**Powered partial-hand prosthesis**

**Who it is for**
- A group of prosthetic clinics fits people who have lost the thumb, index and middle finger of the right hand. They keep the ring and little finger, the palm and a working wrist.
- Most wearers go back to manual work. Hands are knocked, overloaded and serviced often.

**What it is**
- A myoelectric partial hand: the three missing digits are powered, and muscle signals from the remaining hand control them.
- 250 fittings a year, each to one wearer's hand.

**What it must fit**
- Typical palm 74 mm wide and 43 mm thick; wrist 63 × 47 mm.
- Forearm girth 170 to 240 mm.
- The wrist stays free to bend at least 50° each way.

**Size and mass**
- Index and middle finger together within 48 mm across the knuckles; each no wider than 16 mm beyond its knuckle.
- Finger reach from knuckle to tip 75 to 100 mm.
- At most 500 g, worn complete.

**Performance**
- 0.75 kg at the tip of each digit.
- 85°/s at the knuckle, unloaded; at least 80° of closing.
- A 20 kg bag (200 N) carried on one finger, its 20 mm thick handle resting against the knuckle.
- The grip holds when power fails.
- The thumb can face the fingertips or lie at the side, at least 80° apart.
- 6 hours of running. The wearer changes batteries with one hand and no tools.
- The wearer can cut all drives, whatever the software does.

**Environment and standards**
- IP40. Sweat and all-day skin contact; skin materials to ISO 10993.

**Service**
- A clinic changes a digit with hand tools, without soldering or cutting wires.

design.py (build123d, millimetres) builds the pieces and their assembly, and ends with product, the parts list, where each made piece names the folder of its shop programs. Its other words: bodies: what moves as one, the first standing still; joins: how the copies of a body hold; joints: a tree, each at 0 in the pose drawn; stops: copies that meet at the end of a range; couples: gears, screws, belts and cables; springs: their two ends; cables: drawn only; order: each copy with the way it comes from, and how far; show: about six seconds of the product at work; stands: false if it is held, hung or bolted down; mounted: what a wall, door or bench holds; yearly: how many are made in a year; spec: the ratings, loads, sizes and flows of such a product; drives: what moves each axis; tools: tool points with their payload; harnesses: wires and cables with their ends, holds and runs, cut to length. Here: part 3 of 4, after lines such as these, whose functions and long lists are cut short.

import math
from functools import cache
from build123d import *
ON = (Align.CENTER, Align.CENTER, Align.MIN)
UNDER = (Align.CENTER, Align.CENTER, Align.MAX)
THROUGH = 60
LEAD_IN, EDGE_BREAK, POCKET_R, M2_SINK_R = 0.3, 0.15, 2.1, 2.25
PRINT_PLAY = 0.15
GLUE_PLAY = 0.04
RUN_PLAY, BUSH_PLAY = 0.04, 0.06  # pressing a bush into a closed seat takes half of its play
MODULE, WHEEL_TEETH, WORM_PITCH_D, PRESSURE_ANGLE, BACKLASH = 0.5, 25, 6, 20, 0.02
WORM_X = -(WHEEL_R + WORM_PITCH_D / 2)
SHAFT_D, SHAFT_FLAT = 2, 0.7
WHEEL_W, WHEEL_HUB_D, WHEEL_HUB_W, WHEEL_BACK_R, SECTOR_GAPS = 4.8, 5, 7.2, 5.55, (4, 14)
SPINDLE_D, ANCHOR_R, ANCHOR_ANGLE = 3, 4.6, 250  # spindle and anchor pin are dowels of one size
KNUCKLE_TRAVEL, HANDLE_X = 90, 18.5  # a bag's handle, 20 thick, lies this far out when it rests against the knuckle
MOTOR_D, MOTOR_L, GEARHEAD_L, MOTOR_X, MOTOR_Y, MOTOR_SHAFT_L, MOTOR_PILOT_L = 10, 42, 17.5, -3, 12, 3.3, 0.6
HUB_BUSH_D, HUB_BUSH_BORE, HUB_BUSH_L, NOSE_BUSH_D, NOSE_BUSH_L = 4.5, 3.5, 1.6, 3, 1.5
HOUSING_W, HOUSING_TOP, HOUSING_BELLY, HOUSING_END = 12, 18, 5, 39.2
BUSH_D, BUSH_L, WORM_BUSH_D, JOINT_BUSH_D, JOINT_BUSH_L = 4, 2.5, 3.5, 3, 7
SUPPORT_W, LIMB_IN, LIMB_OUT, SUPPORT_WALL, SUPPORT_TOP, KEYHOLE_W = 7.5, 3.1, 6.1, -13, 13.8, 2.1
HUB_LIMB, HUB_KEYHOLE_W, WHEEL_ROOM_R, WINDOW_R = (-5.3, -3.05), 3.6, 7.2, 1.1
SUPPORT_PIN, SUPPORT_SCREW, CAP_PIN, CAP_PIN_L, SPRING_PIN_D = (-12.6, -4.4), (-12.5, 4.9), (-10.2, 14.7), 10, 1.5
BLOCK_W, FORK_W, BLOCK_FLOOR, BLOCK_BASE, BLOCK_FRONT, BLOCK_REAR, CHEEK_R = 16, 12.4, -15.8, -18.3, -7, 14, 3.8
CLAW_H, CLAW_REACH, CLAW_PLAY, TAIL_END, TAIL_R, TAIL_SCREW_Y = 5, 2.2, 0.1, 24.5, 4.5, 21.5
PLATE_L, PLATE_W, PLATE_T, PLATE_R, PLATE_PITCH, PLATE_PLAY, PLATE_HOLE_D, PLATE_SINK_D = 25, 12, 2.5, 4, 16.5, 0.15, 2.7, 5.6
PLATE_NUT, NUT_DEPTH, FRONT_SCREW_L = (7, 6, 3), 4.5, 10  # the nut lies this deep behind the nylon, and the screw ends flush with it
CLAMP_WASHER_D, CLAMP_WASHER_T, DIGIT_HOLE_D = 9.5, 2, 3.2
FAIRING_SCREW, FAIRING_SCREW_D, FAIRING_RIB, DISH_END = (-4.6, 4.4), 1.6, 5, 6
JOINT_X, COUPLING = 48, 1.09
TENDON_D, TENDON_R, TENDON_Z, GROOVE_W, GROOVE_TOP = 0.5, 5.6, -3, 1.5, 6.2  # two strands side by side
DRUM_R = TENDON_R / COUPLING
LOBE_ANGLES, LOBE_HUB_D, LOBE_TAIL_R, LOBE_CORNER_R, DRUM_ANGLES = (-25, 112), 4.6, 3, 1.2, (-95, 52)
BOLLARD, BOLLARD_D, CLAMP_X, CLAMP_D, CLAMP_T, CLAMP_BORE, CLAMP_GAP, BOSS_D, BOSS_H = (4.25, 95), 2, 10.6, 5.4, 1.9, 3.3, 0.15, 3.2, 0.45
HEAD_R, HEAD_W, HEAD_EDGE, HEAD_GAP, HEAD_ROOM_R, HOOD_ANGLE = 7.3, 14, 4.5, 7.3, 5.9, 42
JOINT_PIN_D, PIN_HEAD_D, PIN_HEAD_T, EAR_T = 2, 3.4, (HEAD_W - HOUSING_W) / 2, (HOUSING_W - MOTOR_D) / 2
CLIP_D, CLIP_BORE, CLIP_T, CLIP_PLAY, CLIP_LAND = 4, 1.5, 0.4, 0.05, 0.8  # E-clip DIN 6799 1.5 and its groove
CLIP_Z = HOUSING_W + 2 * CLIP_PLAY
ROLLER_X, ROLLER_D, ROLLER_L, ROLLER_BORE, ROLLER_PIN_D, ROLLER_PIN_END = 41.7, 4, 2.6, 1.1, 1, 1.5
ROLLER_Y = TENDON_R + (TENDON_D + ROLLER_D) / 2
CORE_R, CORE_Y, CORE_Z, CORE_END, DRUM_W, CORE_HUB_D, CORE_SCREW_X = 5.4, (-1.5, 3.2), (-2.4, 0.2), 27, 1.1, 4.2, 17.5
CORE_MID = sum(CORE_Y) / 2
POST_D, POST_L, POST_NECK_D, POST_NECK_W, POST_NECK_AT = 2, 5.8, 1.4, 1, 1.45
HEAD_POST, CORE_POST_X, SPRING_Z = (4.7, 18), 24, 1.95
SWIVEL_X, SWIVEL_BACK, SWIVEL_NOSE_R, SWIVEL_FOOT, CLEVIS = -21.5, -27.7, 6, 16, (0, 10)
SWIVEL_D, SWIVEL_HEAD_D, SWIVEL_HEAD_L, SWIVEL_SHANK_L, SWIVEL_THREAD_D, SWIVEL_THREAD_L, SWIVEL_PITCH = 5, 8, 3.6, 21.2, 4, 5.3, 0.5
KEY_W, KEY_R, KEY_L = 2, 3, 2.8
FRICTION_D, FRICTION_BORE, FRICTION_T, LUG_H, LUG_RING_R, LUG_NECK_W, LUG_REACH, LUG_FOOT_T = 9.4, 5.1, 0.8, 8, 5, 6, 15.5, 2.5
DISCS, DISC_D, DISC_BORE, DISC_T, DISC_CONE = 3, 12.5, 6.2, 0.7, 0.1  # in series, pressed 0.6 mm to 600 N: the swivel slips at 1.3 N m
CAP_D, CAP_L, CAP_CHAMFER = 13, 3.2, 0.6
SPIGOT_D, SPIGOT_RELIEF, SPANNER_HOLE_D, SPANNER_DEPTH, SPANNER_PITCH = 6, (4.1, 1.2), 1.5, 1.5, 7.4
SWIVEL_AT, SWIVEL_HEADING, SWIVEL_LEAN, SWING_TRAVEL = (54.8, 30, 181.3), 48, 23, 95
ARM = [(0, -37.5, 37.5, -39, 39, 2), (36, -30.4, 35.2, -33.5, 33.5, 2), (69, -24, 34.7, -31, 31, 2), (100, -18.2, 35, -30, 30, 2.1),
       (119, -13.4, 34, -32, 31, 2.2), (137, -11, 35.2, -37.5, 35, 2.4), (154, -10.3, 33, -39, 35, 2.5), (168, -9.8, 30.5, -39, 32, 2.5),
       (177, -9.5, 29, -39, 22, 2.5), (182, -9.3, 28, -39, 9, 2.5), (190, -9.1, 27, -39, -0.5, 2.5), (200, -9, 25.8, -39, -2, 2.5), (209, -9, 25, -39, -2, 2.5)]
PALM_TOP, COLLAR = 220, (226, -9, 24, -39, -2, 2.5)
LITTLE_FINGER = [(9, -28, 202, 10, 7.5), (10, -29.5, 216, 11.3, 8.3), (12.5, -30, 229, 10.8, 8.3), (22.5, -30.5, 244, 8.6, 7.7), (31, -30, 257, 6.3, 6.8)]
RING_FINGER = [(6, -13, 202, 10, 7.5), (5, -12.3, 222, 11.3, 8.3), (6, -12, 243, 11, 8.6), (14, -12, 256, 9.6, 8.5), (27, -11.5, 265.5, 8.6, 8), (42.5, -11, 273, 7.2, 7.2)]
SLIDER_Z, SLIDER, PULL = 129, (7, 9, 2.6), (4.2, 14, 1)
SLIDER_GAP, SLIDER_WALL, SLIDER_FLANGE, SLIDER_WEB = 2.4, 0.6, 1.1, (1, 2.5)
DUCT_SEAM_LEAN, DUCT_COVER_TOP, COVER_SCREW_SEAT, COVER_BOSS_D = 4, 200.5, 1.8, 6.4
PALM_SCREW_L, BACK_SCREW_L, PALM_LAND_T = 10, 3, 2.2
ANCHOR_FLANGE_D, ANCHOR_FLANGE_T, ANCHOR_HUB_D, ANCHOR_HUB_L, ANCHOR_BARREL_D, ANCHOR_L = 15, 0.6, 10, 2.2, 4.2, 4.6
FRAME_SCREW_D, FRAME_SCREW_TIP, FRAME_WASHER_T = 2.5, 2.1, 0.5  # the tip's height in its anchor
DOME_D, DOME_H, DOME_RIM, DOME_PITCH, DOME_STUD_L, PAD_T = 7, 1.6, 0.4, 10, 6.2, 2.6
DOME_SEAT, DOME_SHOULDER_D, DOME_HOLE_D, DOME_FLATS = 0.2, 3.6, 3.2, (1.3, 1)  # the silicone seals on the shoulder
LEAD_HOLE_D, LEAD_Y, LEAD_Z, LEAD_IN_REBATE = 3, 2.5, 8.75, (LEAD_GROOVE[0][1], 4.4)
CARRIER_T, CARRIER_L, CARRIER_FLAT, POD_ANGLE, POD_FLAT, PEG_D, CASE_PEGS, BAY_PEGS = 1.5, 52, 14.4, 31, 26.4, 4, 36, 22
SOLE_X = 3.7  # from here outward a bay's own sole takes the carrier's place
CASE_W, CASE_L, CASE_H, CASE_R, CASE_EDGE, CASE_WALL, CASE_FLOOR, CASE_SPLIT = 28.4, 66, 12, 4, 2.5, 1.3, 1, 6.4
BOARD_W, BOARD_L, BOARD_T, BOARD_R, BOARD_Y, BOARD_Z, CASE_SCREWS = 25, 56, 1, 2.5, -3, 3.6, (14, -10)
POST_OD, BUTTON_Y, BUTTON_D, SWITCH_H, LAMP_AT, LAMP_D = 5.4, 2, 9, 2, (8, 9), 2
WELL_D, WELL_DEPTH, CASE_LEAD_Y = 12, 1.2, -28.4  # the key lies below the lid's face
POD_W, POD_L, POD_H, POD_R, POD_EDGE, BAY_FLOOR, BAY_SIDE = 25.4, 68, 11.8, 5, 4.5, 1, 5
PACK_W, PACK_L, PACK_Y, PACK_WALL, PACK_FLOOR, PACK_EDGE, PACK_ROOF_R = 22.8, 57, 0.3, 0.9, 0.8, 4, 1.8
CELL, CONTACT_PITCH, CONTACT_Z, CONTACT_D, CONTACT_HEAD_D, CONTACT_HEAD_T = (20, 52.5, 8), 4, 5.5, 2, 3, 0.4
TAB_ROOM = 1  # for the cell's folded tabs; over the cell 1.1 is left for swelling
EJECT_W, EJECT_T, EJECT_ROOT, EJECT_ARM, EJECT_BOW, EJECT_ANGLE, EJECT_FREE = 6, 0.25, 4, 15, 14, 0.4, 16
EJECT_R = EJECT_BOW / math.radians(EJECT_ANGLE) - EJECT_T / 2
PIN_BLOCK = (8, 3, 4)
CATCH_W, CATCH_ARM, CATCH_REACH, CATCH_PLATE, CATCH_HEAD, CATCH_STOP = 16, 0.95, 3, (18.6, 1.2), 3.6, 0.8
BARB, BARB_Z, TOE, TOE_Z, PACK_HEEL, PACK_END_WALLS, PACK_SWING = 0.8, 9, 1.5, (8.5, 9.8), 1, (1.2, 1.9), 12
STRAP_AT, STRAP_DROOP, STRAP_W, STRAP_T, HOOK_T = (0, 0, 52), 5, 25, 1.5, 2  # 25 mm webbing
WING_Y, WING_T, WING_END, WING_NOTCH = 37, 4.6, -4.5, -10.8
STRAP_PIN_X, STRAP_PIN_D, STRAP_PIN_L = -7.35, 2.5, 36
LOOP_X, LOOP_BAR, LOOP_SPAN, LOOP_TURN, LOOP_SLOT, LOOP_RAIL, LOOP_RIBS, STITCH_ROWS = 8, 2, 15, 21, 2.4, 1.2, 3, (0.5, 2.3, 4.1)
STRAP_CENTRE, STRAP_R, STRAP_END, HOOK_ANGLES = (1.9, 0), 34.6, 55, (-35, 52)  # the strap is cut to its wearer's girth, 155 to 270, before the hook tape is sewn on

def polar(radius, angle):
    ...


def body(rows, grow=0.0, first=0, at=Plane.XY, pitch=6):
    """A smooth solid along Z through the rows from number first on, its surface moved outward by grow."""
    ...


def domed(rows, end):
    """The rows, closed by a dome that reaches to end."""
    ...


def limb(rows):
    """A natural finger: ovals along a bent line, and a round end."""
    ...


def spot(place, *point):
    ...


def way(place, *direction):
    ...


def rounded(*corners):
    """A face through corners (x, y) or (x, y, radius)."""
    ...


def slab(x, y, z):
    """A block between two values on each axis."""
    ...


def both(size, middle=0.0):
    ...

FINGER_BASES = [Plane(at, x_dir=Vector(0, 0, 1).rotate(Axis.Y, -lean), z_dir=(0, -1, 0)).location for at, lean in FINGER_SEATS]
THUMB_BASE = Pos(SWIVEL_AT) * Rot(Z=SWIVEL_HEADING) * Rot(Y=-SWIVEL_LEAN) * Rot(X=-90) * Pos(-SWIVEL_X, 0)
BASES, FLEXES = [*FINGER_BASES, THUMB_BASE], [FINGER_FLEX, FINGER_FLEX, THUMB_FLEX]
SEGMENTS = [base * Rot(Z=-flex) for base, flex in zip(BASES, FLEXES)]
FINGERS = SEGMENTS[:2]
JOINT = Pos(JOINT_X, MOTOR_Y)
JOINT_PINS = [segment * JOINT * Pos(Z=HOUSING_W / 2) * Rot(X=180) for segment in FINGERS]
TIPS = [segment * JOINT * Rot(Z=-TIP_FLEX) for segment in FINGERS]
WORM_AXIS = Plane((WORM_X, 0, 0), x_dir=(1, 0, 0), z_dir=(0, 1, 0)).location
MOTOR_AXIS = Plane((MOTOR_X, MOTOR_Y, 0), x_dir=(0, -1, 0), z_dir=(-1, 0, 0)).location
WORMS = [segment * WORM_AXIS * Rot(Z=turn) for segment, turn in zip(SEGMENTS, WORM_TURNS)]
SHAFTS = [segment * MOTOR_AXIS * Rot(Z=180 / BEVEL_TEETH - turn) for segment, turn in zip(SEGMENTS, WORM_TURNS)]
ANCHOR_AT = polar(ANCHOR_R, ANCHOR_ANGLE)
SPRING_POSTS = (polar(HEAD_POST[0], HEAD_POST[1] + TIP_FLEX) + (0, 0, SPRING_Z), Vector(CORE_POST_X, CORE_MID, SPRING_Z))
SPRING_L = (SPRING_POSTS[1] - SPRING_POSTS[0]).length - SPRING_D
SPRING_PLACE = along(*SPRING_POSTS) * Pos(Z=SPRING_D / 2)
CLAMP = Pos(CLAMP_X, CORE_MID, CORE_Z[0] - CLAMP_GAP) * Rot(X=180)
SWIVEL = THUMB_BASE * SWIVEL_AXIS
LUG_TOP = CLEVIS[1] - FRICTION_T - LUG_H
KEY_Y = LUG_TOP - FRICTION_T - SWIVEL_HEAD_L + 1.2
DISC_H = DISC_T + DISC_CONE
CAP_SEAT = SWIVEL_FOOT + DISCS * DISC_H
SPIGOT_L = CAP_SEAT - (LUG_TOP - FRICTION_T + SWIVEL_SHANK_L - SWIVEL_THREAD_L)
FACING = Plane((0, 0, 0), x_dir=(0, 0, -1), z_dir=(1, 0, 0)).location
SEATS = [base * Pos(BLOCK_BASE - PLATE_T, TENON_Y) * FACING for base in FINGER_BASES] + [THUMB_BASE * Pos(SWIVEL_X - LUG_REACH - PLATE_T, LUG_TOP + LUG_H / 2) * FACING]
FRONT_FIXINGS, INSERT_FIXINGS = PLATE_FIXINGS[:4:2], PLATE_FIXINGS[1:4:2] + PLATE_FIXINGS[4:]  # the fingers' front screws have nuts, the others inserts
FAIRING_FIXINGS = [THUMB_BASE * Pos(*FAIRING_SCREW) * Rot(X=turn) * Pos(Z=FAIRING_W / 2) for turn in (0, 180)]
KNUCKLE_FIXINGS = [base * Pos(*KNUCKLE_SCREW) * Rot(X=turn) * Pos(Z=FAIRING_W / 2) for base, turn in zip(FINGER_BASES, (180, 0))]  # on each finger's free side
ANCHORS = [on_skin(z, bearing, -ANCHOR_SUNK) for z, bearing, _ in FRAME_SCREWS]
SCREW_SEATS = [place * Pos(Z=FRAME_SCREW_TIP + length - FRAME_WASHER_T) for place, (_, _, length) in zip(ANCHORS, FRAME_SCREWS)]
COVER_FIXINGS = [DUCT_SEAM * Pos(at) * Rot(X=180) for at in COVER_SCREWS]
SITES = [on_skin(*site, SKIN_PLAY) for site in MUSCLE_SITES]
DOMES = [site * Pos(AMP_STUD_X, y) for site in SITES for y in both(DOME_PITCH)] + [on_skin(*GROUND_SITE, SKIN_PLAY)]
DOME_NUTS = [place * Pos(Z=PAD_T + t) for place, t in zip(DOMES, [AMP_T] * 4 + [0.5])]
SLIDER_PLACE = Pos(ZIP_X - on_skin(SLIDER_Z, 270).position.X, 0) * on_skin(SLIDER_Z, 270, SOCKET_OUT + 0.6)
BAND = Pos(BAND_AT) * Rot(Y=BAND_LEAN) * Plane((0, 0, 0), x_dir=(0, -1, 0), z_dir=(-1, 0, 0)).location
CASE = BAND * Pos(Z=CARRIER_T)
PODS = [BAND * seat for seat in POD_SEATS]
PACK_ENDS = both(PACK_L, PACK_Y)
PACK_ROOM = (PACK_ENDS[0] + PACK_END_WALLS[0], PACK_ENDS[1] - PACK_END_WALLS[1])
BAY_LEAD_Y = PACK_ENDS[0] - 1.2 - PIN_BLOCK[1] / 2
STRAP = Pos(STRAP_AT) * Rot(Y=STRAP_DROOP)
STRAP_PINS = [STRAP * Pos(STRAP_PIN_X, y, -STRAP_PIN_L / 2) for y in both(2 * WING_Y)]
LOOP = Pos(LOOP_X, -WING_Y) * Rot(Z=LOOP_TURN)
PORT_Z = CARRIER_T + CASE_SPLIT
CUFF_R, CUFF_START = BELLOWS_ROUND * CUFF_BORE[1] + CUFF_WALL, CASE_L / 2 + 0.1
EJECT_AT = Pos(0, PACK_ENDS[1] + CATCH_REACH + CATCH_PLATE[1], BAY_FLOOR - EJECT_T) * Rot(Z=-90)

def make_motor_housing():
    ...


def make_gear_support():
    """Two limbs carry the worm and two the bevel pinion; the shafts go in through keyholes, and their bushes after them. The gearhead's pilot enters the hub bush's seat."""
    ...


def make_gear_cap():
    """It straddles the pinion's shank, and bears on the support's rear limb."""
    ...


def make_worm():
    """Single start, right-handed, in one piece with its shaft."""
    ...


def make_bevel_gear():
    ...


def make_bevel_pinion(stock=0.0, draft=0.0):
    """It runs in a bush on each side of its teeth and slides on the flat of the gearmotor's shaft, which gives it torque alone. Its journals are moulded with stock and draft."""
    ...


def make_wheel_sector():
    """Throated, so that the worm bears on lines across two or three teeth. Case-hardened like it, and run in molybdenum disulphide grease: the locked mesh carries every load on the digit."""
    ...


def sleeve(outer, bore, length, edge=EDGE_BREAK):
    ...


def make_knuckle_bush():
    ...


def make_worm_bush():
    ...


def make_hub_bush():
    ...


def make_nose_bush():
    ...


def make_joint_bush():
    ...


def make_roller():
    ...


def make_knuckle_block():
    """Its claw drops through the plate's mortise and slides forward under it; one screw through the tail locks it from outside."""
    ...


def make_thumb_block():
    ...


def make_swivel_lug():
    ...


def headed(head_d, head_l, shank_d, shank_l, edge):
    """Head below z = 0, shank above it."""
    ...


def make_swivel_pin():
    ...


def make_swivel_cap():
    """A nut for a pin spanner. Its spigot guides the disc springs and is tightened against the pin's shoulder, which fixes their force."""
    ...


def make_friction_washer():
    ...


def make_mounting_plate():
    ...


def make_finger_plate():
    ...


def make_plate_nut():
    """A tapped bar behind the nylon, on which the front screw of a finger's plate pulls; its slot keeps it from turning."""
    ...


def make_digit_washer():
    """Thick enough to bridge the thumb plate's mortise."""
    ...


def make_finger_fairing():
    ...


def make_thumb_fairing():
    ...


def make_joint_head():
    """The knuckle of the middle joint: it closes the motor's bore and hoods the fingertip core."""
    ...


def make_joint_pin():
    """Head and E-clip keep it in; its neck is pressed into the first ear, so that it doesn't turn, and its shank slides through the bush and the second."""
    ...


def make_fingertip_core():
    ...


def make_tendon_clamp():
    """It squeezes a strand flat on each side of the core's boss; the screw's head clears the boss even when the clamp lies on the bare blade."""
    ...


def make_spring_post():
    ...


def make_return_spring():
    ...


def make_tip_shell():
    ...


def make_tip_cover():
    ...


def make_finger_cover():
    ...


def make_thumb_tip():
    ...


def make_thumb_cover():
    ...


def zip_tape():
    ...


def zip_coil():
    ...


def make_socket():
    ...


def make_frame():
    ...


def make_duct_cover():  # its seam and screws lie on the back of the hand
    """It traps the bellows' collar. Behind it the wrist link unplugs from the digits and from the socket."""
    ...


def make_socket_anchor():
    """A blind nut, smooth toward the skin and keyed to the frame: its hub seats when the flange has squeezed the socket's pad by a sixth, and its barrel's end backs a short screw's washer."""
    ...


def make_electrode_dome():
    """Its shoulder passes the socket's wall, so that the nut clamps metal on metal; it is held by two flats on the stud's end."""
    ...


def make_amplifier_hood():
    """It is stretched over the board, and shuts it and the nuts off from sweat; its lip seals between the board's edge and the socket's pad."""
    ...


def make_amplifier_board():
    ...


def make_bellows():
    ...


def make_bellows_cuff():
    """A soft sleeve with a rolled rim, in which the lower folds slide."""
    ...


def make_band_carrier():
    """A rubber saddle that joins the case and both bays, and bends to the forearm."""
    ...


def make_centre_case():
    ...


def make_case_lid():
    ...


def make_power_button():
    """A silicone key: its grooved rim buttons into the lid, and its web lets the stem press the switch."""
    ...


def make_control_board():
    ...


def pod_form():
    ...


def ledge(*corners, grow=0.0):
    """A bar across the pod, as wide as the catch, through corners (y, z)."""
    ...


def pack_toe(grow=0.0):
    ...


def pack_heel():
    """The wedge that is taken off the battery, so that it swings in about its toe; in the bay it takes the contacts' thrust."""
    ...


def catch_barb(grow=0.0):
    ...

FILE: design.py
def battery_bay(side):
    """Its wing is notched for the strap, which goes round a steel pin."""
    n = side < 0
    to_pod = PODS[n].inverse()
    with BuildPart() as bay:
        add(to_pod * BAND * slab(both(WING_T, side * WING_Y), both(CARRIER_L), (-THROUGH, 0)))
        split(bisect_by=Plane.XY, keep=Keep.BOTTOM)
        add(slab(sorted((side * SOLE_X, side * POD_W / 2)), both(CARRIER_L), (-CARRIER_T, 0)))
        for x, width in ((WING_END, 2 * THROUGH), (WING_NOTCH, STRAP_W + 1)):
            add(to_pod * STRAP * slab((x, THROUGH), both(2 * THROUGH), both(width)), mode=Mode.SUBTRACT)
        with Locations(to_pod * STRAP_PINS[n]):
            Cylinder((STRAP_PIN_D + PRINT_PLAY) / 2, THROUGH, align=ON, mode=Mode.SUBTRACT)
        add(pod_form())
        add(slab(both(THROUGH), (PACK_ENDS[0] - PRINT_PLAY, THROUGH), (BAY_SIDE, THROUGH)), mode=Mode.SUBTRACT)
        add(slab(both(PACK_W + 2 * PRINT_PLAY), both(PACK_L + 2 * PRINT_PLAY, PACK_Y), (BAY_FLOOR, THROUGH)) - Pos(0, PRINT_PLAY) * pack_heel(), mode=Mode.SUBTRACT)
        root = PACK_ENDS[1] + CATCH_REACH  # a T-slot takes the catch's plate
        add(slab(both(CATCH_W + 4 * PRINT_PLAY), (0, root), (BAY_FLOOR, THROUGH)), mode=Mode.SUBTRACT)
        add(slab(both(CATCH_PLATE[0] + PRINT_PLAY), both(CATCH_PLATE[1] + PRINT_PLAY, root + CATCH_PLATE[1] / 2), (BAY_FLOOR, THROUGH)), mode=Mode.SUBTRACT)
        add(pack_toe(PRINT_PLAY), mode=Mode.SUBTRACT)
        add(slab(both(PIN_BLOCK[0] + 0.1), (BAY_LEAD_Y - PIN_BLOCK[1] / 2, 0), both(PIN_BLOCK[2] + 0.1, CONTACT_Z)), mode=Mode.SUBTRACT)
        with BuildSketch(Plane.YZ):  # an open slot, so that the block goes in with its leads on
            (low, high), back = both(LEAD_HOLE_D, CONTACT_Z), BAY_LEAD_Y - PIN_BLOCK[1] / 2
            add(rounded((PACK_ENDS[0], low), (PACK_ENDS[0], high), (back, high, 1), (back, low, 1)))
        extrude(amount=-side * POD_W, mode=Mode.SUBTRACT)
        add(EJECT_AT * slab((0, EJECT_ROOT + EJECT_ARM + PRINT_PLAY), both(EJECT_W + 2 * PRINT_PLAY), (0, EJECT_T)), mode=Mode.SUBTRACT)
        with GridLocations(0, BAY_PEGS, 1, 2):
            Hole(PEG_D / 2 + 0.05)
    return bay.part


@cache
def make_ulnar_bay():
    return battery_bay(1)


@cache
def make_radial_bay():
    return battery_bay(-1)


@cache
def make_battery_catch():
    """A head on an angled leaf: 5 N draws its barb out of the battery, and the bay's rim stops it before the leaf is overstrained."""
    y, root, z = PACK_ENDS[1], PACK_ENDS[1] + CATCH_REACH, BAY_FLOOR + 2 * PRINT_PLAY
    with BuildPart() as catch:
        add(slab(both(CATCH_PLATE[0]), (root, root + CATCH_PLATE[1]), (BAY_FLOOR, BAY_SIDE)))
        add(ledge((root, z), (y, z, CATCH_ARM + 0.4), (y, POD_H), (y + CATCH_ARM, POD_H), (y + CATCH_ARM, z + CATCH_ARM, 0.4), (root, z + CATCH_ARM)))
        add(slab(both(POD_W), (y, POD_L), (POD_H - CATCH_HEAD, POD_H)))
        add(slab(both(POD_W), (y + 2 * CATCH_ARM, POD_L), (BAY_SIDE + CATCH_STOP, POD_H)))
        add(pod_form(), mode=Mode.INTERSECT)
        add(catch_barb())
        with Locations((0, POD_L / 2 - POD_EDGE, POD_H - POD_EDGE)):  # grip grooves
            with Locations(*(Rot(X=-angle) * Pos(Z=POD_EDGE) for angle in (20, 42, 64))):
                Box(CATCH_W, 0.7, 0.8, mode=Mode.SUBTRACT)
    return catch.part


@cache
def make_eject_spring():
    """A leaf whose root lies under the catch's plate. Its arm is bowed evenly, so that it unrolls flat under the battery; it lifts the freed one until a nail finds the barb's notch."""
    with BuildPart() as leaf:
        with BuildSketch(Plane.XZ):
            with BuildLine():
                ends = []
                for z, radius in ((0, EJECT_R + EJECT_T), (EJECT_T, EJECT_R)):
                    bow = JernArc(Line((0, z), (EJECT_ROOT, z)) @ 1, (1, 0), radius, EJECT_ANGLE)
                    ends.append(PolarLine(bow @ 1, EJECT_ARM - EJECT_BOW, EJECT_ANGLE) @ 1)
                Line(*ends)
                Line((0, 0), (0, EJECT_T))
            make_face()
        extrude(amount=EJECT_W / 2, both=True)
    return leaf.part


@cache
def make_battery_shell():
    with BuildPart() as shell:
        for inset, (start, end), edge, mode in ((0, PACK_ENDS, PACK_EDGE, Mode.ADD), (PACK_WALL, PACK_ROOM, PACK_ROOF_R, Mode.SUBTRACT)):
            half, top = PACK_W / 2 - inset, POD_H - inset
            with BuildSketch(Plane.XZ.offset(-end)):
                add(rounded((-half, BAY_FLOOR), (half, BAY_FLOOR), (half, top, edge), (-half, top, edge)))
                if not inset:
                    add(rounded((-POD_W / 2, BAY_SIDE + PRINT_PLAY), (POD_W / 2, BAY_SIDE + PRINT_PLAY), (POD_W / 2, top, POD_EDGE), (-POD_W / 2, top, POD_EDGE)))
            extrude(amount=end - start, mode=mode)
        add(pack_heel(), mode=Mode.SUBTRACT)
        add(pack_toe())
        add(catch_barb(0.1), mode=Mode.SUBTRACT)
        with Locations(*(Pos(x, PACK_ENDS[0], CONTACT_Z) * Rot(X=90) for x in both(CONTACT_PITCH))):
            CounterBoreHole((CONTACT_D + GLUE_PLAY) / 2, CONTACT_HEAD_D / 2 + 0.05, CONTACT_HEAD_T, 2)
    return shell.part


@cache
def make_battery_floor():
    with BuildPart() as floor:
        Box(PACK_W - 2 * PACK_WALL - 0.1, PACK_ROOM[1] - PACK_ROOM[0] - 0.1, PACK_FLOOR, align=ON)
    return floor.part


@cache
def make_battery_contact():
    return headed(CONTACT_HEAD_D, CONTACT_HEAD_T, CONTACT_D, PACK_END_WALLS[0] - CONTACT_HEAD_T, EDGE_BREAK)


def tangent(a, b):
    """The heading and length of the line from circle a to circle b; each is (centre, radius), left turns positive."""
    between = Vector(b[0]) - Vector(a[0])
    return math.degrees(math.atan2(between.Y, between.X) - math.asin((b[1] - a[1]) / between.length)), math.sqrt(between.length ** 2 - (b[1] - a[1]) ** 2)


def webbing_run(circles):
    """From a point round the circles to a point: the first heading, the straight lengths, and the (radius, angle) of each turn."""
    lines = [tangent(a, b) for a, b in zip(circles, circles[1:])]
    turns = [(abs(r), (after[0] - before[0]) % math.copysign(360, r)) for (_, r), before, after in zip(circles[1:], lines, lines[1:])]
    return lines[0][0], [length for _, length in lines], turns


def webbing(circles, thickness):
    heading, lengths, turns = webbing_run(circles)
    with BuildPart() as band:
        with BuildSketch():
            with BuildLine():
                ends = []
                for side in both(thickness):
                    point, angle = Vector(circles[0][0]) + polar(side, heading + 90), heading
                    ends.append(point)
                    for length, (radius, turn) in zip(lengths, [*turns, (0, 0)]):
                        point = Line(point, point + polar(length, angle)) @ 1
                        if turn:
                            point = JernArc(point, polar(1, angle), radius - math.copysign(1, turn) * side, turn) @ 1
                            angle += turn
                    ends.append(point)
                Line(ends[0], ends[2])
                Line(ends[1], ends[3])
            make_face()
        extrude(amount=STRAP_W / 2, both=True)
    return band.part


FOLD_R = 1.5 * STRAP_T + 0.05
WING_FOLD_X = STRAP_PIN_X + FOLD_R - (STRAP_T + STRAP_PIN_D) / 2
TAB_RUN = [((5, -WING_Y - 0.7), 0), ((WING_FOLD_X, -WING_Y), FOLD_R), ((LOOP_X - 0.55, -WING_Y), FOLD_R), ((-0.4, FOLD_R - WING_Y), 0)]
OUTER_R = STRAP_R + STRAP_T + HOOK_T


def strap_end(radius, angle, run):
    return Vector(STRAP_CENTRE) + polar(radius, angle) + polar(run, angle + 90), 0


STRAP_RUN = [((3, WING_Y - 0.4), 0), ((WING_FOLD_X + 3, WING_Y), FOLD_R), ((WING_FOLD_X, WING_Y), FOLD_R), (STRAP_CENTRE, -STRAP_R),
             (spot(LOOP, LOOP_SPAN + 0.5, 0.2), FOLD_R), (STRAP_CENTRE, OUTER_R), strap_end(OUTER_R, STRAP_END, 3)]
HOOK_R = (STRAP_R + OUTER_R) / 2
HOOK_RUN = [strap_end(HOOK_R, HOOK_ANGLES[0], -1), (STRAP_CENTRE, HOOK_R), strap_end(HOOK_R, HOOK_ANGLES[1], 1)]


@cache
def make_strap():
    return webbing(STRAP_RUN, STRAP_T)


@cache
def make_strap_tab():
    return webbing(TAB_RUN, STRAP_T)


@cache
def make_hook_tape():
    return webbing(HOOK_RUN, HOOK_T)

# Bought parts.
@cache
def make_display_arm():
    with BuildPart() as arm:
        add(body(domed(ARM, PALM_TOP)))
        add(limb(LITTLE_FINGER))
        add(limb(RING_FINGER))
        with Locations(*DOMES):  # the skin gives under domes, anchors and slider
            Cylinder(DOME_D / 2 + 0.2, 2 * DOME_H, mode=Mode.SUBTRACT)
        with Locations(*ANCHORS):
            Cylinder(ANCHOR_FLANGE_D / 2 + 0.2, 2, mode=Mode.SUBTRACT)
        with Locations(SLIDER_PLACE):
            Box(*SLIDER[:2], 2 * (SLIDER_GAP + SLIDER_WALL), mode=Mode.SUBTRACT)
    return arm.part


@cache
def make_zip():
    with BuildPart() as fastener:
        add(zip_tape())
        add(zip_coil())
        add(SLIDER_PLACE * slab(both(SLIDER_WEB[0] + 0.1), (-PULL[1], SLIDER_WEB[1] - SLIDER[1] / 2), both(PULL[1])), mode=Mode.SUBTRACT)  # it is parted below the slider
    return fastener.part


@cache
def make_zip_slider():
    with BuildPart() as slider:
        with BuildSketch(Plane.XY.offset(-SLIDER_GAP - SLIDER_WALL)):
            Trapezoid(SLIDER[0], SLIDER[1], 84)
            fillet(vertices(), 1.5)
        extrude(amount=SLIDER_WALL + SLIDER_GAP + SLIDER[2] - PULL[2])
        with BuildSketch():  # the coil runs between two flanges, the tape under them
            Trapezoid(SLIDER[0] - 2 * SLIDER_WALL, SLIDER[1], 84)
        extrude(amount=-SLIDER_GAP, mode=Mode.SUBTRACT)
        add(slab(both(THROUGH), both(THROUGH), (-SLIDER_GAP, -SLIDER_FLANGE)), mode=Mode.SUBTRACT)
        add(slab(both(SLIDER_WEB[0]), (-SLIDER[1] / 2, SLIDER_WEB[1] - SLIDER[1] / 2), (-SLIDER_GAP, 0)))
        with BuildSketch(Plane.XY.offset(SLIDER[2] - PULL[2])):
            with Locations((0, 1 - PULL[1] / 2)):
                RectangleRounded(*PULL[:2], 1.8)
            with Locations((0, 4 - PULL[1])):
                RectangleRounded(PULL[0] - 1.8, 4, 1, mode=Mode.SUBTRACT)
        extrude(amount=PULL[2])
    return slider.part


@cache
def make_strap_loop():
    """A flat buckle: a bar for the tab, a bar for the strap, and a ribbed web between them."""
    with BuildPart() as loop:
        with BuildSketch():
            RectangleRounded(LOOP_SPAN + LOOP_BAR, STRAP_W + 0.6 + 2 * LOOP_RAIL, LOOP_RAIL)
            with GridLocations(LOOP_SPAN - LOOP_BAR - LOOP_SLOT, 0, 2, 1):
                RectangleRounded(LOOP_SLOT, STRAP_W + 0.6, 0.3, mode=Mode.SUBTRACT)
        extrude(amount=LOOP_BAR / 2, both=True)
        fillet(loop.edges().filter_by(Plane.XY), LOOP_RAIL / 2 - 0.05)
        with GridLocations(LOOP_BAR, 0, LOOP_RIBS, 1):
            Box(LOOP_BAR / 2, STRAP_W - 1, LOOP_BAR / 2 + 0.6, align=ON)
        fillet(loop.edges().group_by(Axis.Z)[-1], 0.4)
    return loop.part


@cache
def make_gearmotor():
    with BuildPart() as motor:
        Cylinder((MOTOR_D - 0.02) / 2, GEARHEAD_L, align=UNDER)
        Cylinder((MOTOR_D - 0.1) / 2, MOTOR_L, align=UNDER)
        rims = motor.edges().filter_by(GeomType.CIRCLE).sort_by(Axis.Z)
        chamfer([rims[0], rims[-1]], 0.5)
        Cylinder((HUB_BUSH_D - 0.02) / 2, MOTOR_PILOT_L, align=ON)
        chamfer(motor.edges().sort_by(Axis.Z)[-1], EDGE_BREAK)
        Hole((SHAFT_D + RUN_PLAY) / 2, 5)
    return motor.part


@cache
def make_gearmotor_shaft():  # ordered short and with a flat
    with BuildPart() as shaft:
        with Locations((0, 0, -5)):
            Cylinder(SHAFT_D / 2, 5 + MOTOR_SHAFT_L, align=ON)
        add(slab((SHAFT_FLAT, SHAFT_D), both(SHAFT_D), (0.4, THROUGH)), mode=Mode.SUBTRACT)
    return shaft.part


@cache
def make_cell():
    """Pouch cell with its protection board, and two nickel tabs at -Y."""
    with BuildPart() as cell:
        Box(*CELL, align=ON)
        fillet(cell.edges().filter_by(Axis.Y), 1)
        with Locations(*((x, -CELL[1] / 2, CONTACT_Z - BAY_FLOOR - PACK_FLOOR) for x in both(CONTACT_PITCH))):
            Box(2.5, 2 * TAB_ROOM, 4)
    return cell.part


@cache
def make_contact_block():
    with BuildPart() as block:
        Box(*PIN_BLOCK)
        with Locations(*(Pos(x, 0) * Rot(X=-90) for x in both(CONTACT_PITCH))):
            Cylinder(0.6, PACK_ENDS[0] - BAY_LEAD_Y, align=ON)
        fillet(block.edges().group_by(Axis.Y)[-1], 0.4)
    return block.part


@cache
def screw(kind, d, length):
    """Countersunk, button, socket cap or set screw."""
    with BuildPart() as part:
        Cylinder(d / 2, length, align=UNDER)
        chamfer(part.edges().sort_by(Axis.Z)[0], d / 10)
        top = {"button": 0.55 * d, "cap": d}.get(kind, 0)
        if kind == "countersunk":
            Cone(d / 2, 1.12 * d, 0.62 * d, align=UNDER)
        elif top:
            Cylinder(0.95 * d if kind == "button" else 0.75 * d + 0.5, top, align=ON)
            fillet(part.edges().sort_by(Axis.Z)[-1], 0.45 * d if kind == "button" else d / 10)
        with BuildSketch(Plane.XY.offset(top)):
            RegularPolygon(d * (0.22 if kind == "set" else 0.32), 6, major_radius=False)
        extrude(amount=-0.4 * d, mode=Mode.SUBTRACT)
    return part.part


@cache
def make_insert(d, length):
    with BuildPart() as insert:
        Cylinder((d + 1) / 2, length, align=UNDER)
        Hole(d / 2)
    return insert.part


@cache
def make_nut():
    with BuildPart() as nut:
        with BuildSketch():
            RegularPolygon(2, 6, major_radius=False)
            Circle(1, mode=Mode.SUBTRACT)
        extrude(amount=1.6)
    return nut.part


@cache
def make_clip():
    with BuildPart() as clip:
        add(sleeve(CLIP_D, CLIP_BORE, CLIP_T, 0))
        add(slab((0, CLIP_D), both(0.85 * CLIP_BORE), (0, CLIP_T)), mode=Mode.SUBTRACT)
    return clip.part


@cache
def make_disc_spring():
    with BuildPart() as disc:
        with BuildSketch(Plane.XZ):
            Polygon((DISC_D / 2, 0), (DISC_D / 2, DISC_T), (DISC_BORE / 2, DISC_T + DISC_CONE), (DISC_BORE / 2, DISC_CONE), align=None)
        revolve(axis=Axis.Z)
    return disc.part


FLIP = Rot(X=180)

if __name__ == "__main__":
    assembly = Compound(children=[
        Pos() * make_frame(),  # Frame-1
        Pos() * make_duct_cover(),  # Duct cover-1
        *[p * make_insert(2, 3) for p in COVER_FIXINGS],  # Cover insert
        *[p * Pos(Z=COVER_SCREW_SEAT) * screw("countersunk", 2, 5) for p in COVER_FIXINGS],  # Cover screw
        Pos() * make_socket(),  # Socket-1
        Pos() * make_display_arm(),  # Display arm-1
        Pos() * make_zip(),  # Zip-1
        SLIDER_PLACE * make_zip_slider(),  # Zip slider-1
        *[p * make_socket_anchor() for p in ANCHORS],  # Socket anchor
        *[p * sleeve(6, 2.7, FRAME_WASHER_T, 0) for p in SCREW_SEATS],  # Frame washer
        SCREW_SEATS[0] * Pos(Z=FRAME_WASHER_T) * screw("button", FRAME_SCREW_D, PALM_SCREW_L),  # Palm screw-1
        *[p * Pos(Z=FRAME_WASHER_T) * screw("button", FRAME_SCREW_D, BACK_SCREW_L) for p in SCREW_SEATS[1:]],  # Back screw
        *[p * Pos(Z=DOME_SEAT) * make_electrode_dome() for p in DOMES],  # Electrode dome
        *[p * Pos(Z=PAD_T) * make_amplifier_board() for p in SITES],  # Amplifier board
        *[p * sleeve(5, 2.2, 0.5, 0) for p in DOME_NUTS],  # Dome washer
        *[p * Pos(Z=0.5) * make_nut() for p in DOME_NUTS],  # Dome nut
        *[p * Pos(Z=PAD_T) * make_amplifier_hood() for p in SITES],  # Amplifier hood
        *[p * make_finger_plate() for p in SEATS[:2]],  # Finger plate
        SEATS[2] * make_mounting_plate(),  # Mounting plate-1
        *[p * make_insert(2.5, 4) for p in INSERT_FIXINGS],  # Plate insert
        *[p * Pos(Z=-NUT_DEPTH) * make_plate_nut() for p in FRONT_FIXINGS],  # Plate nut
        *[p * Pos(Z=PLATE_T) * screw("countersunk", 2.5, 6) for p in INSERT_FIXINGS],  # Plate screw
        *[p * Pos(Z=PLATE_T) * screw("countersunk", 2.5, FRONT_SCREW_L) for p in FRONT_FIXINGS],  # Front screw
        SEATS[2] * FLIP * make_digit_washer(),  # Digit washer-1
        SEATS[2] * FLIP * Pos(Z=CLAMP_WASHER_T) * screw("button", 3, 8),  # Digit screw-1
        *[p * Pos(BLOCK_FLOOR, TAIL_SCREW_Y) * FACING * screw("cap", 3, 5) for p in FINGER_BASES],  # Finger screw
        *[p * make_knuckle_block() for p in FINGER_BASES],  # Knuckle block
        *[p * make_finger_fairing() for p in FINGER_BASES],  # Finger fairing
        *[p * screw("countersunk", FAIRING_SCREW_D, 4) for p in KNUCKLE_FIXINGS],  # Knuckle screw
        SWIVEL * Pos(Z=LUG_TOP) * make_swivel_lug(),  # Swivel lug-1
        *[SWIVEL * Pos(Z=z) * make_friction_washer() for z in (LUG_TOP - FRICTION_T, LUG_TOP + LUG_H)],  # Friction washer
        THUMB_BASE * make_thumb_block(),  # Thumb block-1
        THUMB_BASE * make_thumb_fairing(),  # Thumb fairing-1
        *[p * screw("countersunk", FAIRING_SCREW_D, 4) for p in FAIRING_FIXINGS],  # Fairing screw
        SWIVEL * Pos(Z=LUG_TOP - FRICTION_T) * make_swivel_pin(),  # Swivel pin-1
        *[SWIVEL * Pos(Z=SWIVEL_FOOT + (n + n % 2) * DISC_H) * Rot(X=180 * n) * make_disc_spring() for n in range(DISCS)],  # Disc spring
        SWIVEL * Pos(Z=CAP_SEAT) * make_swivel_cap(),  # Swivel cap-1
        THUMB_BASE * Pos(SWIVEL_X, KEY_Y, -KEY_R - 4) * FLIP * screw("set", KEY_W, 4),  # Swivel set screw-1
        *[p * make_wheel_sector() for p in BASES],  # Wheel sector
        *[p * Pos(Z=-BLOCK_W / 2) * sleeve(SPINDLE_D, 0, BLOCK_W, LEAD_IN) for p in BASES],  # Spindle
        *[p * Pos(ANCHOR_AT) * Pos(Z=-BLOCK_W / 2) * sleeve(SPINDLE_D, 0, BLOCK_W, LEAD_IN) for p in BASES],  # Anchor pin
        *[p * make_motor_housing() for p in SEGMENTS],  # Motor housing
        *[p * Rot(X=turn) * Pos(Z=WHEEL_HUB_W / 2 + 0.05) * make_knuckle_bush() for p in SEGMENTS for turn in (0, 180)],  # Knuckle bush
        *[p * MOTOR_AXIS * make_gearmotor() for p in SEGMENTS],  # Gearmotor
        *[p * make_gearmotor_shaft() for p in SHAFTS],  # Gearmotor shaft
        *[p * Pos(Z=MOTOR_X - WORM_X) * make_bevel_pinion() for p in SHAFTS],  # Bevel pinion
        *[p * Pos(HUB_LIMB[0], MOTOR_Y) * FACING * make_hub_bush() for p in SEGMENTS],  # Hub bush
        *[p * Pos(SUPPORT_WALL - NOSE_BUSH_L, MOTOR_Y) * FACING * make_nose_bush() for p in SEGMENTS],  # Nose bush
        *[p * Pos(Z=MOTOR_Y) * make_bevel_gear() for p in WORMS],  # Bevel gear
        *[p * make_worm() for p in WORMS],  # Worm
        *[p * make_gear_support() for p in SEGMENTS],  # Gear support
        *[p * WORM_AXIS * Rot(X=turn) * Pos(Z=LIMB_IN) * make_worm_bush() for p in SEGMENTS for turn in (0, 180)],  # Worm bush
        *[p * WORM_AXIS * Rot(X=turn) * Pos(Z=LIMB_IN - 0.3) * sleeve(5, 2.2, 0.3, 0) for p in SEGMENTS for turn in (0, 180)],  # Thrust washer
        *[p * Pos(*SUPPORT_SCREW) * Rot(X=turn) * Pos(Z=HOUSING_W / 2) * screw("countersunk", 1.6, 5) for p in SEGMENTS for turn in (0, 180)],  # Support screw
        *[p * make_gear_cap() for p in SEGMENTS],  # Gear cap
        *[p * Pos(*SUPPORT_PIN, -HOUSING_W / 2) * sleeve(SPRING_PIN_D, 0.9, HOUSING_W) for p in SEGMENTS],  # Spring pin
        *[p * Pos(*CAP_PIN, -CAP_PIN_L / 2) * sleeve(SPRING_PIN_D, 0.9, CAP_PIN_L) for p in SEGMENTS],  # Cap pin
        *[p * make_finger_cover() for p in FINGERS],  # Finger cover
        *[p * make_joint_head() for p in FINGERS],  # Joint head
        *[p * Pos(ROLLER_X, ROLLER_Y, 0.1 - HEAD_GAP / 2) * make_roller() for p in FINGERS],  # Roller
        *[p * Pos(ROLLER_X, ROLLER_Y, ROLLER_PIN_END - 8) * sleeve(ROLLER_PIN_D, 0, 8, 0.1) for p in FINGERS],  # Roller pin
        *[p * make_joint_pin() for p in JOINT_PINS],  # Joint pin
        *[p * Pos(Z=CLIP_Z) * Rot(Z=-90) * make_clip() for p in JOINT_PINS],  # Joint clip
        SEGMENTS[2] * JOINT * Pos(Z=-HOUSING_W / 2) * sleeve(JOINT_PIN_D, 1.2, HOUSING_W),  # Thumb pin-1
        *[p * JOINT * Pos(polar(*HEAD_POST)) * Pos(Z=SPRING_Z + POST_L - POST_NECK_AT) * FLIP * make_spring_post() for p in FINGERS],  # Spring post
        *[p * Pos(SPRING_POSTS[1]) * Pos(Z=POST_NECK_AT - POST_L) * make_spring_post() for p in TIPS],  # Spring post
        *[p * SPRING_PLACE * make_return_spring() for p in TIPS],  # Return spring
        *[p * make_fingertip_core() for p in TIPS],  # Fingertip core
        *[p * Pos(Z=-JOINT_BUSH_L / 2) * make_joint_bush() for p in TIPS],  # Joint bush
        *[p * CLAMP * make_tendon_clamp() for p in TIPS],  # Tendon clamp
        *[p * CLAMP * Pos(Z=CLAMP_T) * screw("countersunk", 2, 4) for p in TIPS],  # Tendon screw
        *[p * make_tip_shell() for p in TIPS],  # Tip shell
        *[p * Pos(CORE_SCREW_X, CORE_MID, CORE_Z[1] - 5) * FLIP * screw("countersunk", 2, 5) for p in TIPS],  # Tip screw
        *[p * make_tip_cover() for p in TIPS],  # Tip cover
        SEGMENTS[2] * make_thumb_tip(),  # Thumb tip-1
        SEGMENTS[2] * make_thumb_cover(),  # Thumb cover-1
        BAND * make_bellows(),  # Bellows-1
        BAND * Pos(0, CUFF_START, PORT_Z) * Rot(X=-90) * make_bellows_cuff(),  # Bellows cuff-1
        BAND * make_band_carrier(),  # Band carrier-1
        CASE * make_centre_case(),  # Centre case-1
        CASE * make_case_lid(),  # Case lid-1
        CASE * Pos(Z=BOARD_Z) * make_control_board(),  # Control board-1
        *[CASE * Pos(0, y, BOARD_Z) * make_insert(2, 3) for y in CASE_SCREWS],  # Case insert
        *[CASE * Pos(0, y, CASE_H - 0.4) * screw("countersunk", 2, 10) for y in CASE_SCREWS],  # Lid screw
        CASE * Pos(0, BUTTON_Y, CASE_H - WELL_DEPTH - CASE_FLOOR) * make_power_button(),  # Power button-1
        CASE * Pos(*LAMP_AT, CASE_H - 6) * sleeve(LAMP_D, 0, 6),  # Light pipe-1
        PODS[0] * make_ulnar_bay(),  # Ulnar bay-1
        PODS[1] * make_radial_bay(),  # Radial bay-1
        *[p * sleeve(STRAP_PIN_D, 0, STRAP_PIN_L, LEAD_IN) for p in STRAP_PINS],  # Strap pin
        *[p * EJECT_AT * make_eject_spring() for p in PODS],  # Eject spring
        *[p * make_battery_catch() for p in PODS],  # Battery catch
        *[p * Pos(0, BAY_LEAD_Y, CONTACT_Z) * make_contact_block() for p in PODS],  # Contact block
        *[p * make_battery_shell() for p in PODS],  # Battery shell
        *[p * Pos(0, sum(PACK_ROOM) / 2, BAY_FLOOR) * make_battery_floor() for p in PODS],  # Battery floor
        *[p * Pos(0, PACK_ROOM[0] + TAB_ROOM + CELL[1] / 2, BAY_FLOOR + PACK_FLOOR) * make_cell() for p in PODS],  # Cell
        *[p * Pos(x, PACK_ENDS[0] + CONTACT_HEAD_T, CONTACT_Z) * Rot(X=-90) * make_battery_contact() for p in PODS for x in both(CONTACT_PITCH)],  # Battery contact
        STRAP * make_strap(),  # Strap-1
        STRAP * make_strap_tab(),  # Strap tab-1
        STRAP * make_hook_tape(),  # Hook tape-1
        STRAP * LOOP * Pos(LOOP_SPAN / 2, 0) * Rot(X=90) * make_strap_loop(),  # Strap loop-1
    ])

DIGITS = ["index", "middle", "thumb"]
X, Y, Z = Vector(1, 0, 0), Vector(0, 1, 0), Vector(0, 0, 1)
ALLOY, BRONZE, STAINLESS, GEAR_STEEL = "aluminium 7075-T6", "phosphor bronze", "stainless steel 303", "case-hardening steel 16MnCr5"
SKIN_STEEL = "stainless steel 316"  # 316L, for all metal that lies on the skin
BLACK, BLACK_ALLOY, BLACK_RUBBER, DARK_GREY, LIGHT_GREY = "#1b1c20 plastic", "black anodised", "black rubber", "#3f4144 plastic", "#8f9193 plastic"
MADE = {
    ("PA12", "#0b0b0d paint"): ["Frame", "Duct cover"],
    ("silicone", "#1c2f86 plastic"): ["Socket"],
    ("silicone", BLACK_RUBBER): ["Finger cover", "Tip cover", "Thumb cover", "Bellows", "Bellows cuff", "Amplifier hood"],
    ("silicone", LIGHT_GREY): ["Power button"],
    ("rubber CR", "#333436 plastic"): ["Band carrier"],
    ("PA12", BLACK): ["Finger fairing", "Thumb fairing", "Gear cap", "Joint head", "Tip shell", "Thumb tip"],
    ("PA12", DARK_GREY): ["Centre case", "Case lid", "Ulnar bay", "Radial bay", "Battery floor"],
    ("PA12", "#8f9193 paint"): ["Battery shell"],
    ("PA12", "#c4c4c0 paint"): ["Battery catch"],
    (ALLOY, BLACK_ALLOY): ["Knuckle block", "Motor housing", "Fingertip core", "Swivel cap"],
    (ALLOY, "dark grey hard anodised"): ["Thumb block"],
    (SKIN_STEEL, "stainless steel"): ["Socket anchor"],
    (SKIN_STEEL, "gold"): ["Electrode dome"],
    (STAINLESS, "stainless steel"): ["Swivel lug", "Tendon clamp", "Plate nut"],
    (STAINLESS, "blackened steel"): ["Spring post", "Joint pin"],
    ("stainless steel 304", "stainless steel"): ["Mounting plate", "Return spring"],
    ("stainless steel 17-4PH", "stainless steel"): ["Finger plate"],  # age-hardened to a yield of 1000 MPa
    ("alloy steel 42CrMo4", "blackened steel"): ["Gear support", "Digit washer"],
    ("alloy steel 42CrMo4", "steel"): ["Bevel gear", "Bevel pinion"],
    (GEAR_STEEL, "steel"): ["Worm", "Wheel sector"],
    ("stainless spring steel 301", "stainless steel"): ["Eject spring"],
    (BRONZE, "bronze"): ["Knuckle bush", "Worm bush", "Hub bush", "Nose bush", "Joint bush", "Roller", "Swivel pin"],
    ("brass C360", "gold"): ["Battery contact"],
    ("phenolic laminate", "#5a3a22 plastic"): ["Friction washer"],
    ("fabric", "black fabric"): ["Strap", "Strap tab", "Hook tape"],
    ("FR4", "green"): ["Control board", "Amplifier board"],
}
STANDARD = {
    "Frame washer": "ISO7089 M2.5", "Palm screw": f"ISO7380 M2.5x{PALM_SCREW_L}", "Back screw": f"ISO7380 M2.5x{BACK_SCREW_L}", "Dome washer": "DIN137 M2", "Dome nut": "ISO4032 M2",
    "Plate insert": "INSERT M2.5x4", "Plate screw": "ISO10642 M2.5x6", "Front screw": f"ISO10642 M2.5x{FRONT_SCREW_L}", "Digit screw": "ISO7380 M3x8", "Finger screw": "ISO4762 M3x5", "Swivel set screw": "ISO4026 M2x4",
    "Tendon screw": "ISO10642 M2x4", "Roller pin": "ISO2338 1x8",
    "Tip screw": "ISO10642 M2x5", "Joint clip": f"DIN6799 {CLIP_BORE}", "Strap pin": f"ISO2338 {STRAP_PIN_D}x{STRAP_PIN_L}", "Case insert": "INSERT M2x3", "Lid screw": "ISO10642 M2x10",
    "Cover insert": "INSERT M2x3", "Cover screw": "ISO10642 M2x5",
}
BRIGHT = ("Palm screw", "Back screw", "Front screw", "Frame washer", "Dome washer", "Dome nut")  # A2 stainless, against sweat
WORDS = {"Eject spring": {"flexible": True},
         "Swivel pin": {"threads": [{"male": True, "d": SWIVEL_THREAD_D, "pitch": SWIVEL_PITCH, "from": [0, 0, SWIVEL_SHANK_L - SWIVEL_THREAD_L], "to": [0, 0, SWIVEL_SHANK_L]}]},
         "Swivel cap": {"threads": [{"male": False, "d": SWIVEL_THREAD_D, "pitch": SWIVEL_PITCH, "from": [0, 0, SPIGOT_RELIEF[1] - SPIGOT_L], "to": [0, 0, CAP_L]}]}}
GEARMOTOR = "coreless DC gear motor 10 mm, 4.5 V 1.5 W, with 64:1 planetary gearbox and built-in spark suppression"
ZIP = "coil zip no. 3, closed end, 60 mm"
UNITS = {
    "Display arm": {"bought": "display arm, soft cast of a partial right hand", "material": "silicone over foam", "finish": "#c9977c plastic", "grams": 350, "prop": True},
    "Zip": {"bought": ZIP, "material": "nylon fabric", "finish": BLACK, "grams": 0.6},
    "Zip slider": {"bought": ZIP, "material": "zinc", "finish": "black paint", "grams": 0.8},
    "Strap loop": {"bought": "ribbed two-slot buckle for 25 mm webbing", "material": "aluminium", "finish": BLACK_ALLOY, "grams": 1.9},
    "Gearmotor": {"bought": GEARMOTOR, "material": "steel", "finish": "steel", "grams": 17.5},
    "Gearmotor shaft": {"bought": GEARMOTOR, "material": "steel", "finish": "steel", "grams": 0.2},
    **{name: {"bought": "hardened dowel pin 3 m6 x 16, steel, ISO 8734", "material": "hardened steel, 60 HRC", "finish": "ground steel", "grams": 0.89} for name in ("Spindle", "Anchor pin")},
    **{name: {"bought": f"countersunk socket screw M1.6 x {length}", "material": "steel", "finish": finish, "grams": 0.1,
              "threads": [{"male": True, "d": 1.6, "pitch": 0.35, "from": [0, 0, -1], "to": [0, 0, -length]}]}
       for name, length, finish in (("Support screw", 5, "blackened steel"), ("Fairing screw", 4, "blackened steel"), ("Knuckle screw", 4, "bright zinc steel"))},
    "Thrust washer": {"bought": "thrust washer 2.2 x 5 x 0.3, steel faced with PTFE", "material": "steel", "finish": "dark grey steel", "grams": 0.04},
    **{name: {"bought": f"slotted spring pin {d} x {length}, ISO 8752", "material": "spring steel", "finish": "blackened steel", "grams": grams}
       for name, d, length, grams in (("Spring pin", SPRING_PIN_D, HOUSING_W, 0.1), ("Cap pin", SPRING_PIN_D, CAP_PIN_L, 0.09), ("Thumb pin", JOINT_PIN_D, HOUSING_W, 0.19))},
    "Disc spring": {"bought": "disc spring DIN 2093 A, 12.5 x 6.2 x 0.7, 660 N", "material": "spring steel 51CrV4", "finish": "bright zinc steel", "grams": 0.51, "flexible": True},
    "Light pipe": {"bought": "light pipe 2 x 6", "material": "PC", "finish": "clear", "grams": 0.02},
    "Cell": {"bought": "lithium polymer pouch cell 802050, 3.7 V, 800 mAh, with protection board, thermistor and tabs", "material": "foil pouch, lithium polymer", "finish": "silver foil", "grams": 16},
    "Contact block": {"bought": "spring-loaded battery connector, 2 pins at 4 mm, 3 A, with leads", "material": "PA6", "finish": BLACK, "grams": 0.3},
}


def hinge(name, on, moves, place, axis=Z, **more):
    return {"name": name, "type": "hinge", "on": on, "moves": moves, "at": place.position, "axis": way(place, axis), **more}


def put(copies, place=Pos(), side=Z, travel=30):
    return {"put": [copies] if isinstance(copies, str) else copies, "from": way(place, side), "travel": travel}


def group(name, first, *steps):
    return {"group": name, "steps": [{"put": [first] if isinstance(first, str) else first}, *steps]}


def each(n, *pieces):
    return [f"{piece}-{n}" for piece in pieces]


def two(n, *pieces):
    return [f"{piece}-{k}" for piece in pieces for k in (2 * n - 1, 2 * n)]


def strand(digit, base, segment, tip, side):
    """One half of a tendon: from the anchor pin over lobe, roller and drum, back round the bollard, and under the clamp."""
    def on(name, place, centre, radius, angle, turn, z=TENDON_Z + side * TENDON_D / 2):
        return [name, spot(place, Vector(centre) + polar(radius, angle) + Z * z), way(place, polar(1, angle + 90 * turn))]
    r, end = TENDON_D / 2, f"{digit} tip"
    return {"d": TENDON_D, "finish": "#c9b25a fabric", "through": [
        on("frame", base, ANCHOR_AT, SPINDLE_D / 2 + r, 300, side, TENDON_Z), on("frame", base, ANCHOR_AT, SPINDLE_D / 2 + r, 300 + 105 * side, side),
        on("frame", base, polar(TENDON_R - r - LOBE_TAIL_R, LOBE_ANGLES[1]), LOBE_TAIL_R + r, 195, -1), on("frame", base, (0, 0), TENDON_R, LOBE_ANGLES[1], -1),
        on(digit, segment, (0, 0), TENDON_R, 90, -1), on(digit, segment, (ROLLER_X, ROLLER_Y), ROLLER_D / 2 + r, -90, 1), on(digit, segment * JOINT, (0, 0), DRUM_R, -79, 1),
        on(end, tip, (0, 0), DRUM_R, 33, 1), *(on(end, tip, polar(*BOLLARD), BOLLARD_D / 2 + r, angle, -1) for angle in (280, 180, 70)),
        *(on(end, tip, (CLAMP_X, CORE_MID), BOSS_D / 2 + r, angle * side, -side, CORE_Z[0] - CLAMP_GAP / 2) for angle in (100, 0))]}


DISC_STACK = [f"Disc spring-{n + 1}" for n in range(DISCS)]
bodies = {"frame": ["Frame-1"], "thumb base": each(1, "Thumb block", "Thumb fairing", "Swivel pin", "Swivel cap", "Swivel set screw") + DISC_STACK + two(1, "Fairing screw")
          + each(3, "Wheel sector", "Spindle", "Anchor pin")}

joints = [hinge("thumb swing", "frame", "thumb base", SWIVEL, -Z, range=both(SWING_TRAVEL), holds_by=["Friction washer-2", "Thumb block-1"])]
stops = [{"joint": "thumb swing", "at": angle, "between": ["Thumb block-1", "Swivel lug-1"]} for angle in both(SWING_TRAVEL)]
joins, couples, drives, springs, tendons, order = [], [], [], [], [], []

for n, (digit, base, segment, flex) in enumerate(zip(DIGITS, BASES, SEGMENTS, FLEXES), 1):
    finger = digit != "thumb"
    block, cover = (f"Knuckle block-{n}", f"Finger fairing-{n}") if finger else ("Thumb block-1", "Thumb fairing-1")
    housing, support, worm, wheel, motor, shaft, driver, driven = each(n, "Motor housing", "Gear support", "Worm", "Wheel sector", "Gearmotor", "Gearmotor shaft", "Bevel pinion", "Bevel gear")
    knuckle, pinion_bushes = f"{digit} knuckle", each(n, "Hub bush", "Nose bush")
    bodies[digit] = [housing, support, motor, *pinion_bushes] + each(n, "Gear cap", "Spring pin", "Cap pin") + two(n, "Knuckle bush", "Worm bush", "Thrust washer", "Support screw")
    bodies[f"{digit} worm"], bodies[f"{digit} motor"] = [worm, driven], [shaft, driver]
    joints += [hinge(knuckle, "frame" if finger else "thumb base", digit, base, -Z, range=[-flex, KNUCKLE_TRAVEL - flex]),
               hinge(f"{digit} worm", digit, f"{digit} worm", segment * WORM_AXIS), hinge(f"{digit} motor", digit, f"{digit} motor", segment * MOTOR_AXIS)]
    couples += [{"follows": f"{digit} worm", "drive": knuckle, "ratio": WHEEL_TEETH, "between": [worm, wheel]},
                {"follows": f"{digit} motor", "drive": f"{digit} worm", "ratio": -1, "between": [driver, driven]}]
    # The speed is that of an unloaded stroke of one second on the full supply; at rated torque, on 4.5 V, a digit makes 30 degrees a second.
    drives += [{"joint": knuckle, "by": [motor, shaft], "rated": 0.6, "peak": 0.98, "speed": 85}]
    joins += [[pin, block, "press"] for pin in each(n, "Spindle", "Anchor pin")] + [[f"Spindle-{n}", wheel, "press"]]
    joins += [[part, housing, "press"] for part in two(n, "Knuckle bush") + each(n, "Spring pin", "Cap pin")]
    joins += [[bush, support, "press"] for bush in two(n, "Worm bush") + pinion_bushes] + [[driven, worm, "glue"]]
    # Medium-strength retaining compound (Loctite 641, activator 7649) in the bare, degreased bore, on the gearhead's rear third and the can's front half; both ends stay dry.
    # The gearmotor is twisted home to the bore's floor, its leads toward the rebate, and lies level to cure. A worn one is pressed out warm through the gear slot
    joins += [[motor, housing, "glue"]]
    order += [
        group(f"{digit} worm set", worm, *(put(washer, segment, side, 10) for washer, side in zip(two(n, "Thrust washer"), (Y, -Y)))),
        group(f"{digit} gearing", support, put(f"@{digit} worm set", segment, Z, 12), *(put(bush, segment, side, 12) for bush, side in zip(two(n, "Worm bush"), (Y, -Y))),
              put(driven, segment, Y, 12), put(driver, segment, Y, 12), *(put(bush, segment, side, 8) for bush, side in zip(pinion_bushes, (X, -X)))),
        group(f"{digit} segment", housing, *(put(bush, segment, side, 8) for bush, side in zip(two(n, "Knuckle bush"), (Z, -Z))), put(f"@{digit} gearing", segment, -X, 20),
              put(f"Spring pin-{n}", segment, Z, 15), put([motor, shaft], segment, X, 65), *(put(fixing, segment, side, 10) for fixing, side in zip(two(n, "Support screw"), (Z, -Z))),
              put(f"Gear cap-{n}", segment, Y, 15), put(f"Cap pin-{n}", segment, Z, 15),
              {"put": [wheel], "path": [way(segment, 1.5, 0), way(segment, 4, -15)]}),
    ]
    ending = [put("Thumb tip-1", segment, X), put("Thumb pin-1", segment, Z, 15), put("Thumb cover-1", segment, X, 70)]
    if finger:
        tip, (head, core, shell, spring) = TIPS[n - 1], each(n, "Joint head", "Fingertip core", "Tip shell", "Return spring")
        bodies[digit] += [head] + each(n, "Finger cover", "Roller", "Roller pin", "Spring post", "Joint pin", "Joint clip")
        bodies[f"{digit} tip"] = [core, shell, spring, f"Spring post-{n + 2}"] + each(n, "Joint bush", "Tendon clamp", "Tendon screw", "Tip screw", "Tip cover")
        joints += [hinge(f"{digit} tip", digit, f"{digit} tip", tip, -Z, range=[-flex * COUPLING, (KNUCKLE_TRAVEL - flex) * COUPLING])]
        couples += [{"follows": f"{digit} tip", "drive": knuckle, "ratio": COUPLING, "cable": True}]
        springs += [{"copy": spring, "from": [digit, spot(tip * SPRING_PLACE, 0, 0, 0)], "to": [f"{digit} tip", spot(tip * SPRING_PLACE, 0, 0, SPRING_L)]}]
        joins += [[f"Joint bush-{n}", core, "press"], [f"Spring post-{n + 2}", core, "press"], [f"Spring post-{n}", head, "glue"], [f"Roller pin-{n}", head, "glue"],
                  [f"Finger cover-{n}", housing, "press"], [f"Tip cover-{n}", shell, "press"], [f"Joint pin-{n}", housing, "press"], [f"Joint clip-{n}", f"Joint pin-{n}", "snap"]]
        # The tendon is threaded round the anchor pin of the finished finger, drawn taut with both joints on their open stops, clamped, and knotted behind the clamp.
        tendons += [strand(digit, base, segment, tip, side) for side in (1, -1)]
        stops += [{"joint": f"{digit} tip", "at": -flex * COUPLING, "between": [core, head]}]
        order += [
            group(f"{digit} head", head, put(f"Roller-{n}", segment, -Y, 10), put(f"Roller pin-{n}", segment, -Z, 12), put(f"Spring post-{n}", segment, Z, 10)),
            group(f"{digit} core", core, put(f"Joint bush-{n}", tip, Z, 10), put(f"Spring post-{n + 2}", tip, Z, 10)),
        ]
        ending = [put(f"Finger cover-{n}", segment, X, 50), put(f"@{digit} head", segment, X), put(f"@{digit} core", tip, X, 20), put(f"Joint pin-{n}", segment, Z, 18), put(f"Joint clip-{n}", segment, -Y, 10),
                  put(spring, tip * SPRING_PLACE, Z, 25), *(put(copy, tip, -Z, 10) for copy in each(n, "Tendon clamp", "Tendon screw")),
                  put(shell, tip, X), put(f"Tip screw-{n}", tip, -Z, 10), put(f"Tip cover-{n}", tip, X, 40)]
    order += [group(f"{digit} digit", block, put(f"@{digit} segment", base, X), put(f"Spindle-{n}", base, Z, 20), put(f"Anchor pin-{n}", base, Z, 20), *ending,
                    *([put(cover, base, -Y), put(f"Knuckle screw-{n}", KNUCKLE_FIXINGS[n - 1], Z, 8)] if finger else []))]

bodies["thumb"] += each(1, "Thumb tip", "Thumb pin", "Thumb cover")
joins += [["Thumb pin-1", "Motor housing-3", "press"]]
joins += [["Thumb cover-1", "Motor housing-3", "press"]]
joins += [["Socket-1", "Zip-1", "overmould"], ["Bellows cuff-1", "Bellows-1", "glue"],
          ["Centre case-1", "Band carrier-1", "glue"], ["Power button-1", "Case lid-1", "snap"], ["Light pipe-1", "Case lid-1", "glue"]]
# Strap and tab are looped round the wings' pins and sewn to themselves; the hook tape also grips the strap's pile
joins += [["Strap-1", "Strap pin-2", "tie"], ["Strap tab-1", "Strap pin-1", "tie"], ["Strap tab-1", "Strap loop-1", "tie"], ["Hook tape-1", "Strap-1", "sew"]]
joins += [[*each(n, "Amplifier hood", "Amplifier board"), "snap"] for n in (1, 2)]
# The knurled inserts are melted in
joins += [[insert, "Frame-1", "press"] for insert in two(1, "Plate insert") + two(2, "Plate insert") + [f"Cover insert-{n}" for n in (1, 2, 3)]] + [[insert, "Centre case-1", "press"] for insert in two(1, "Case insert")]
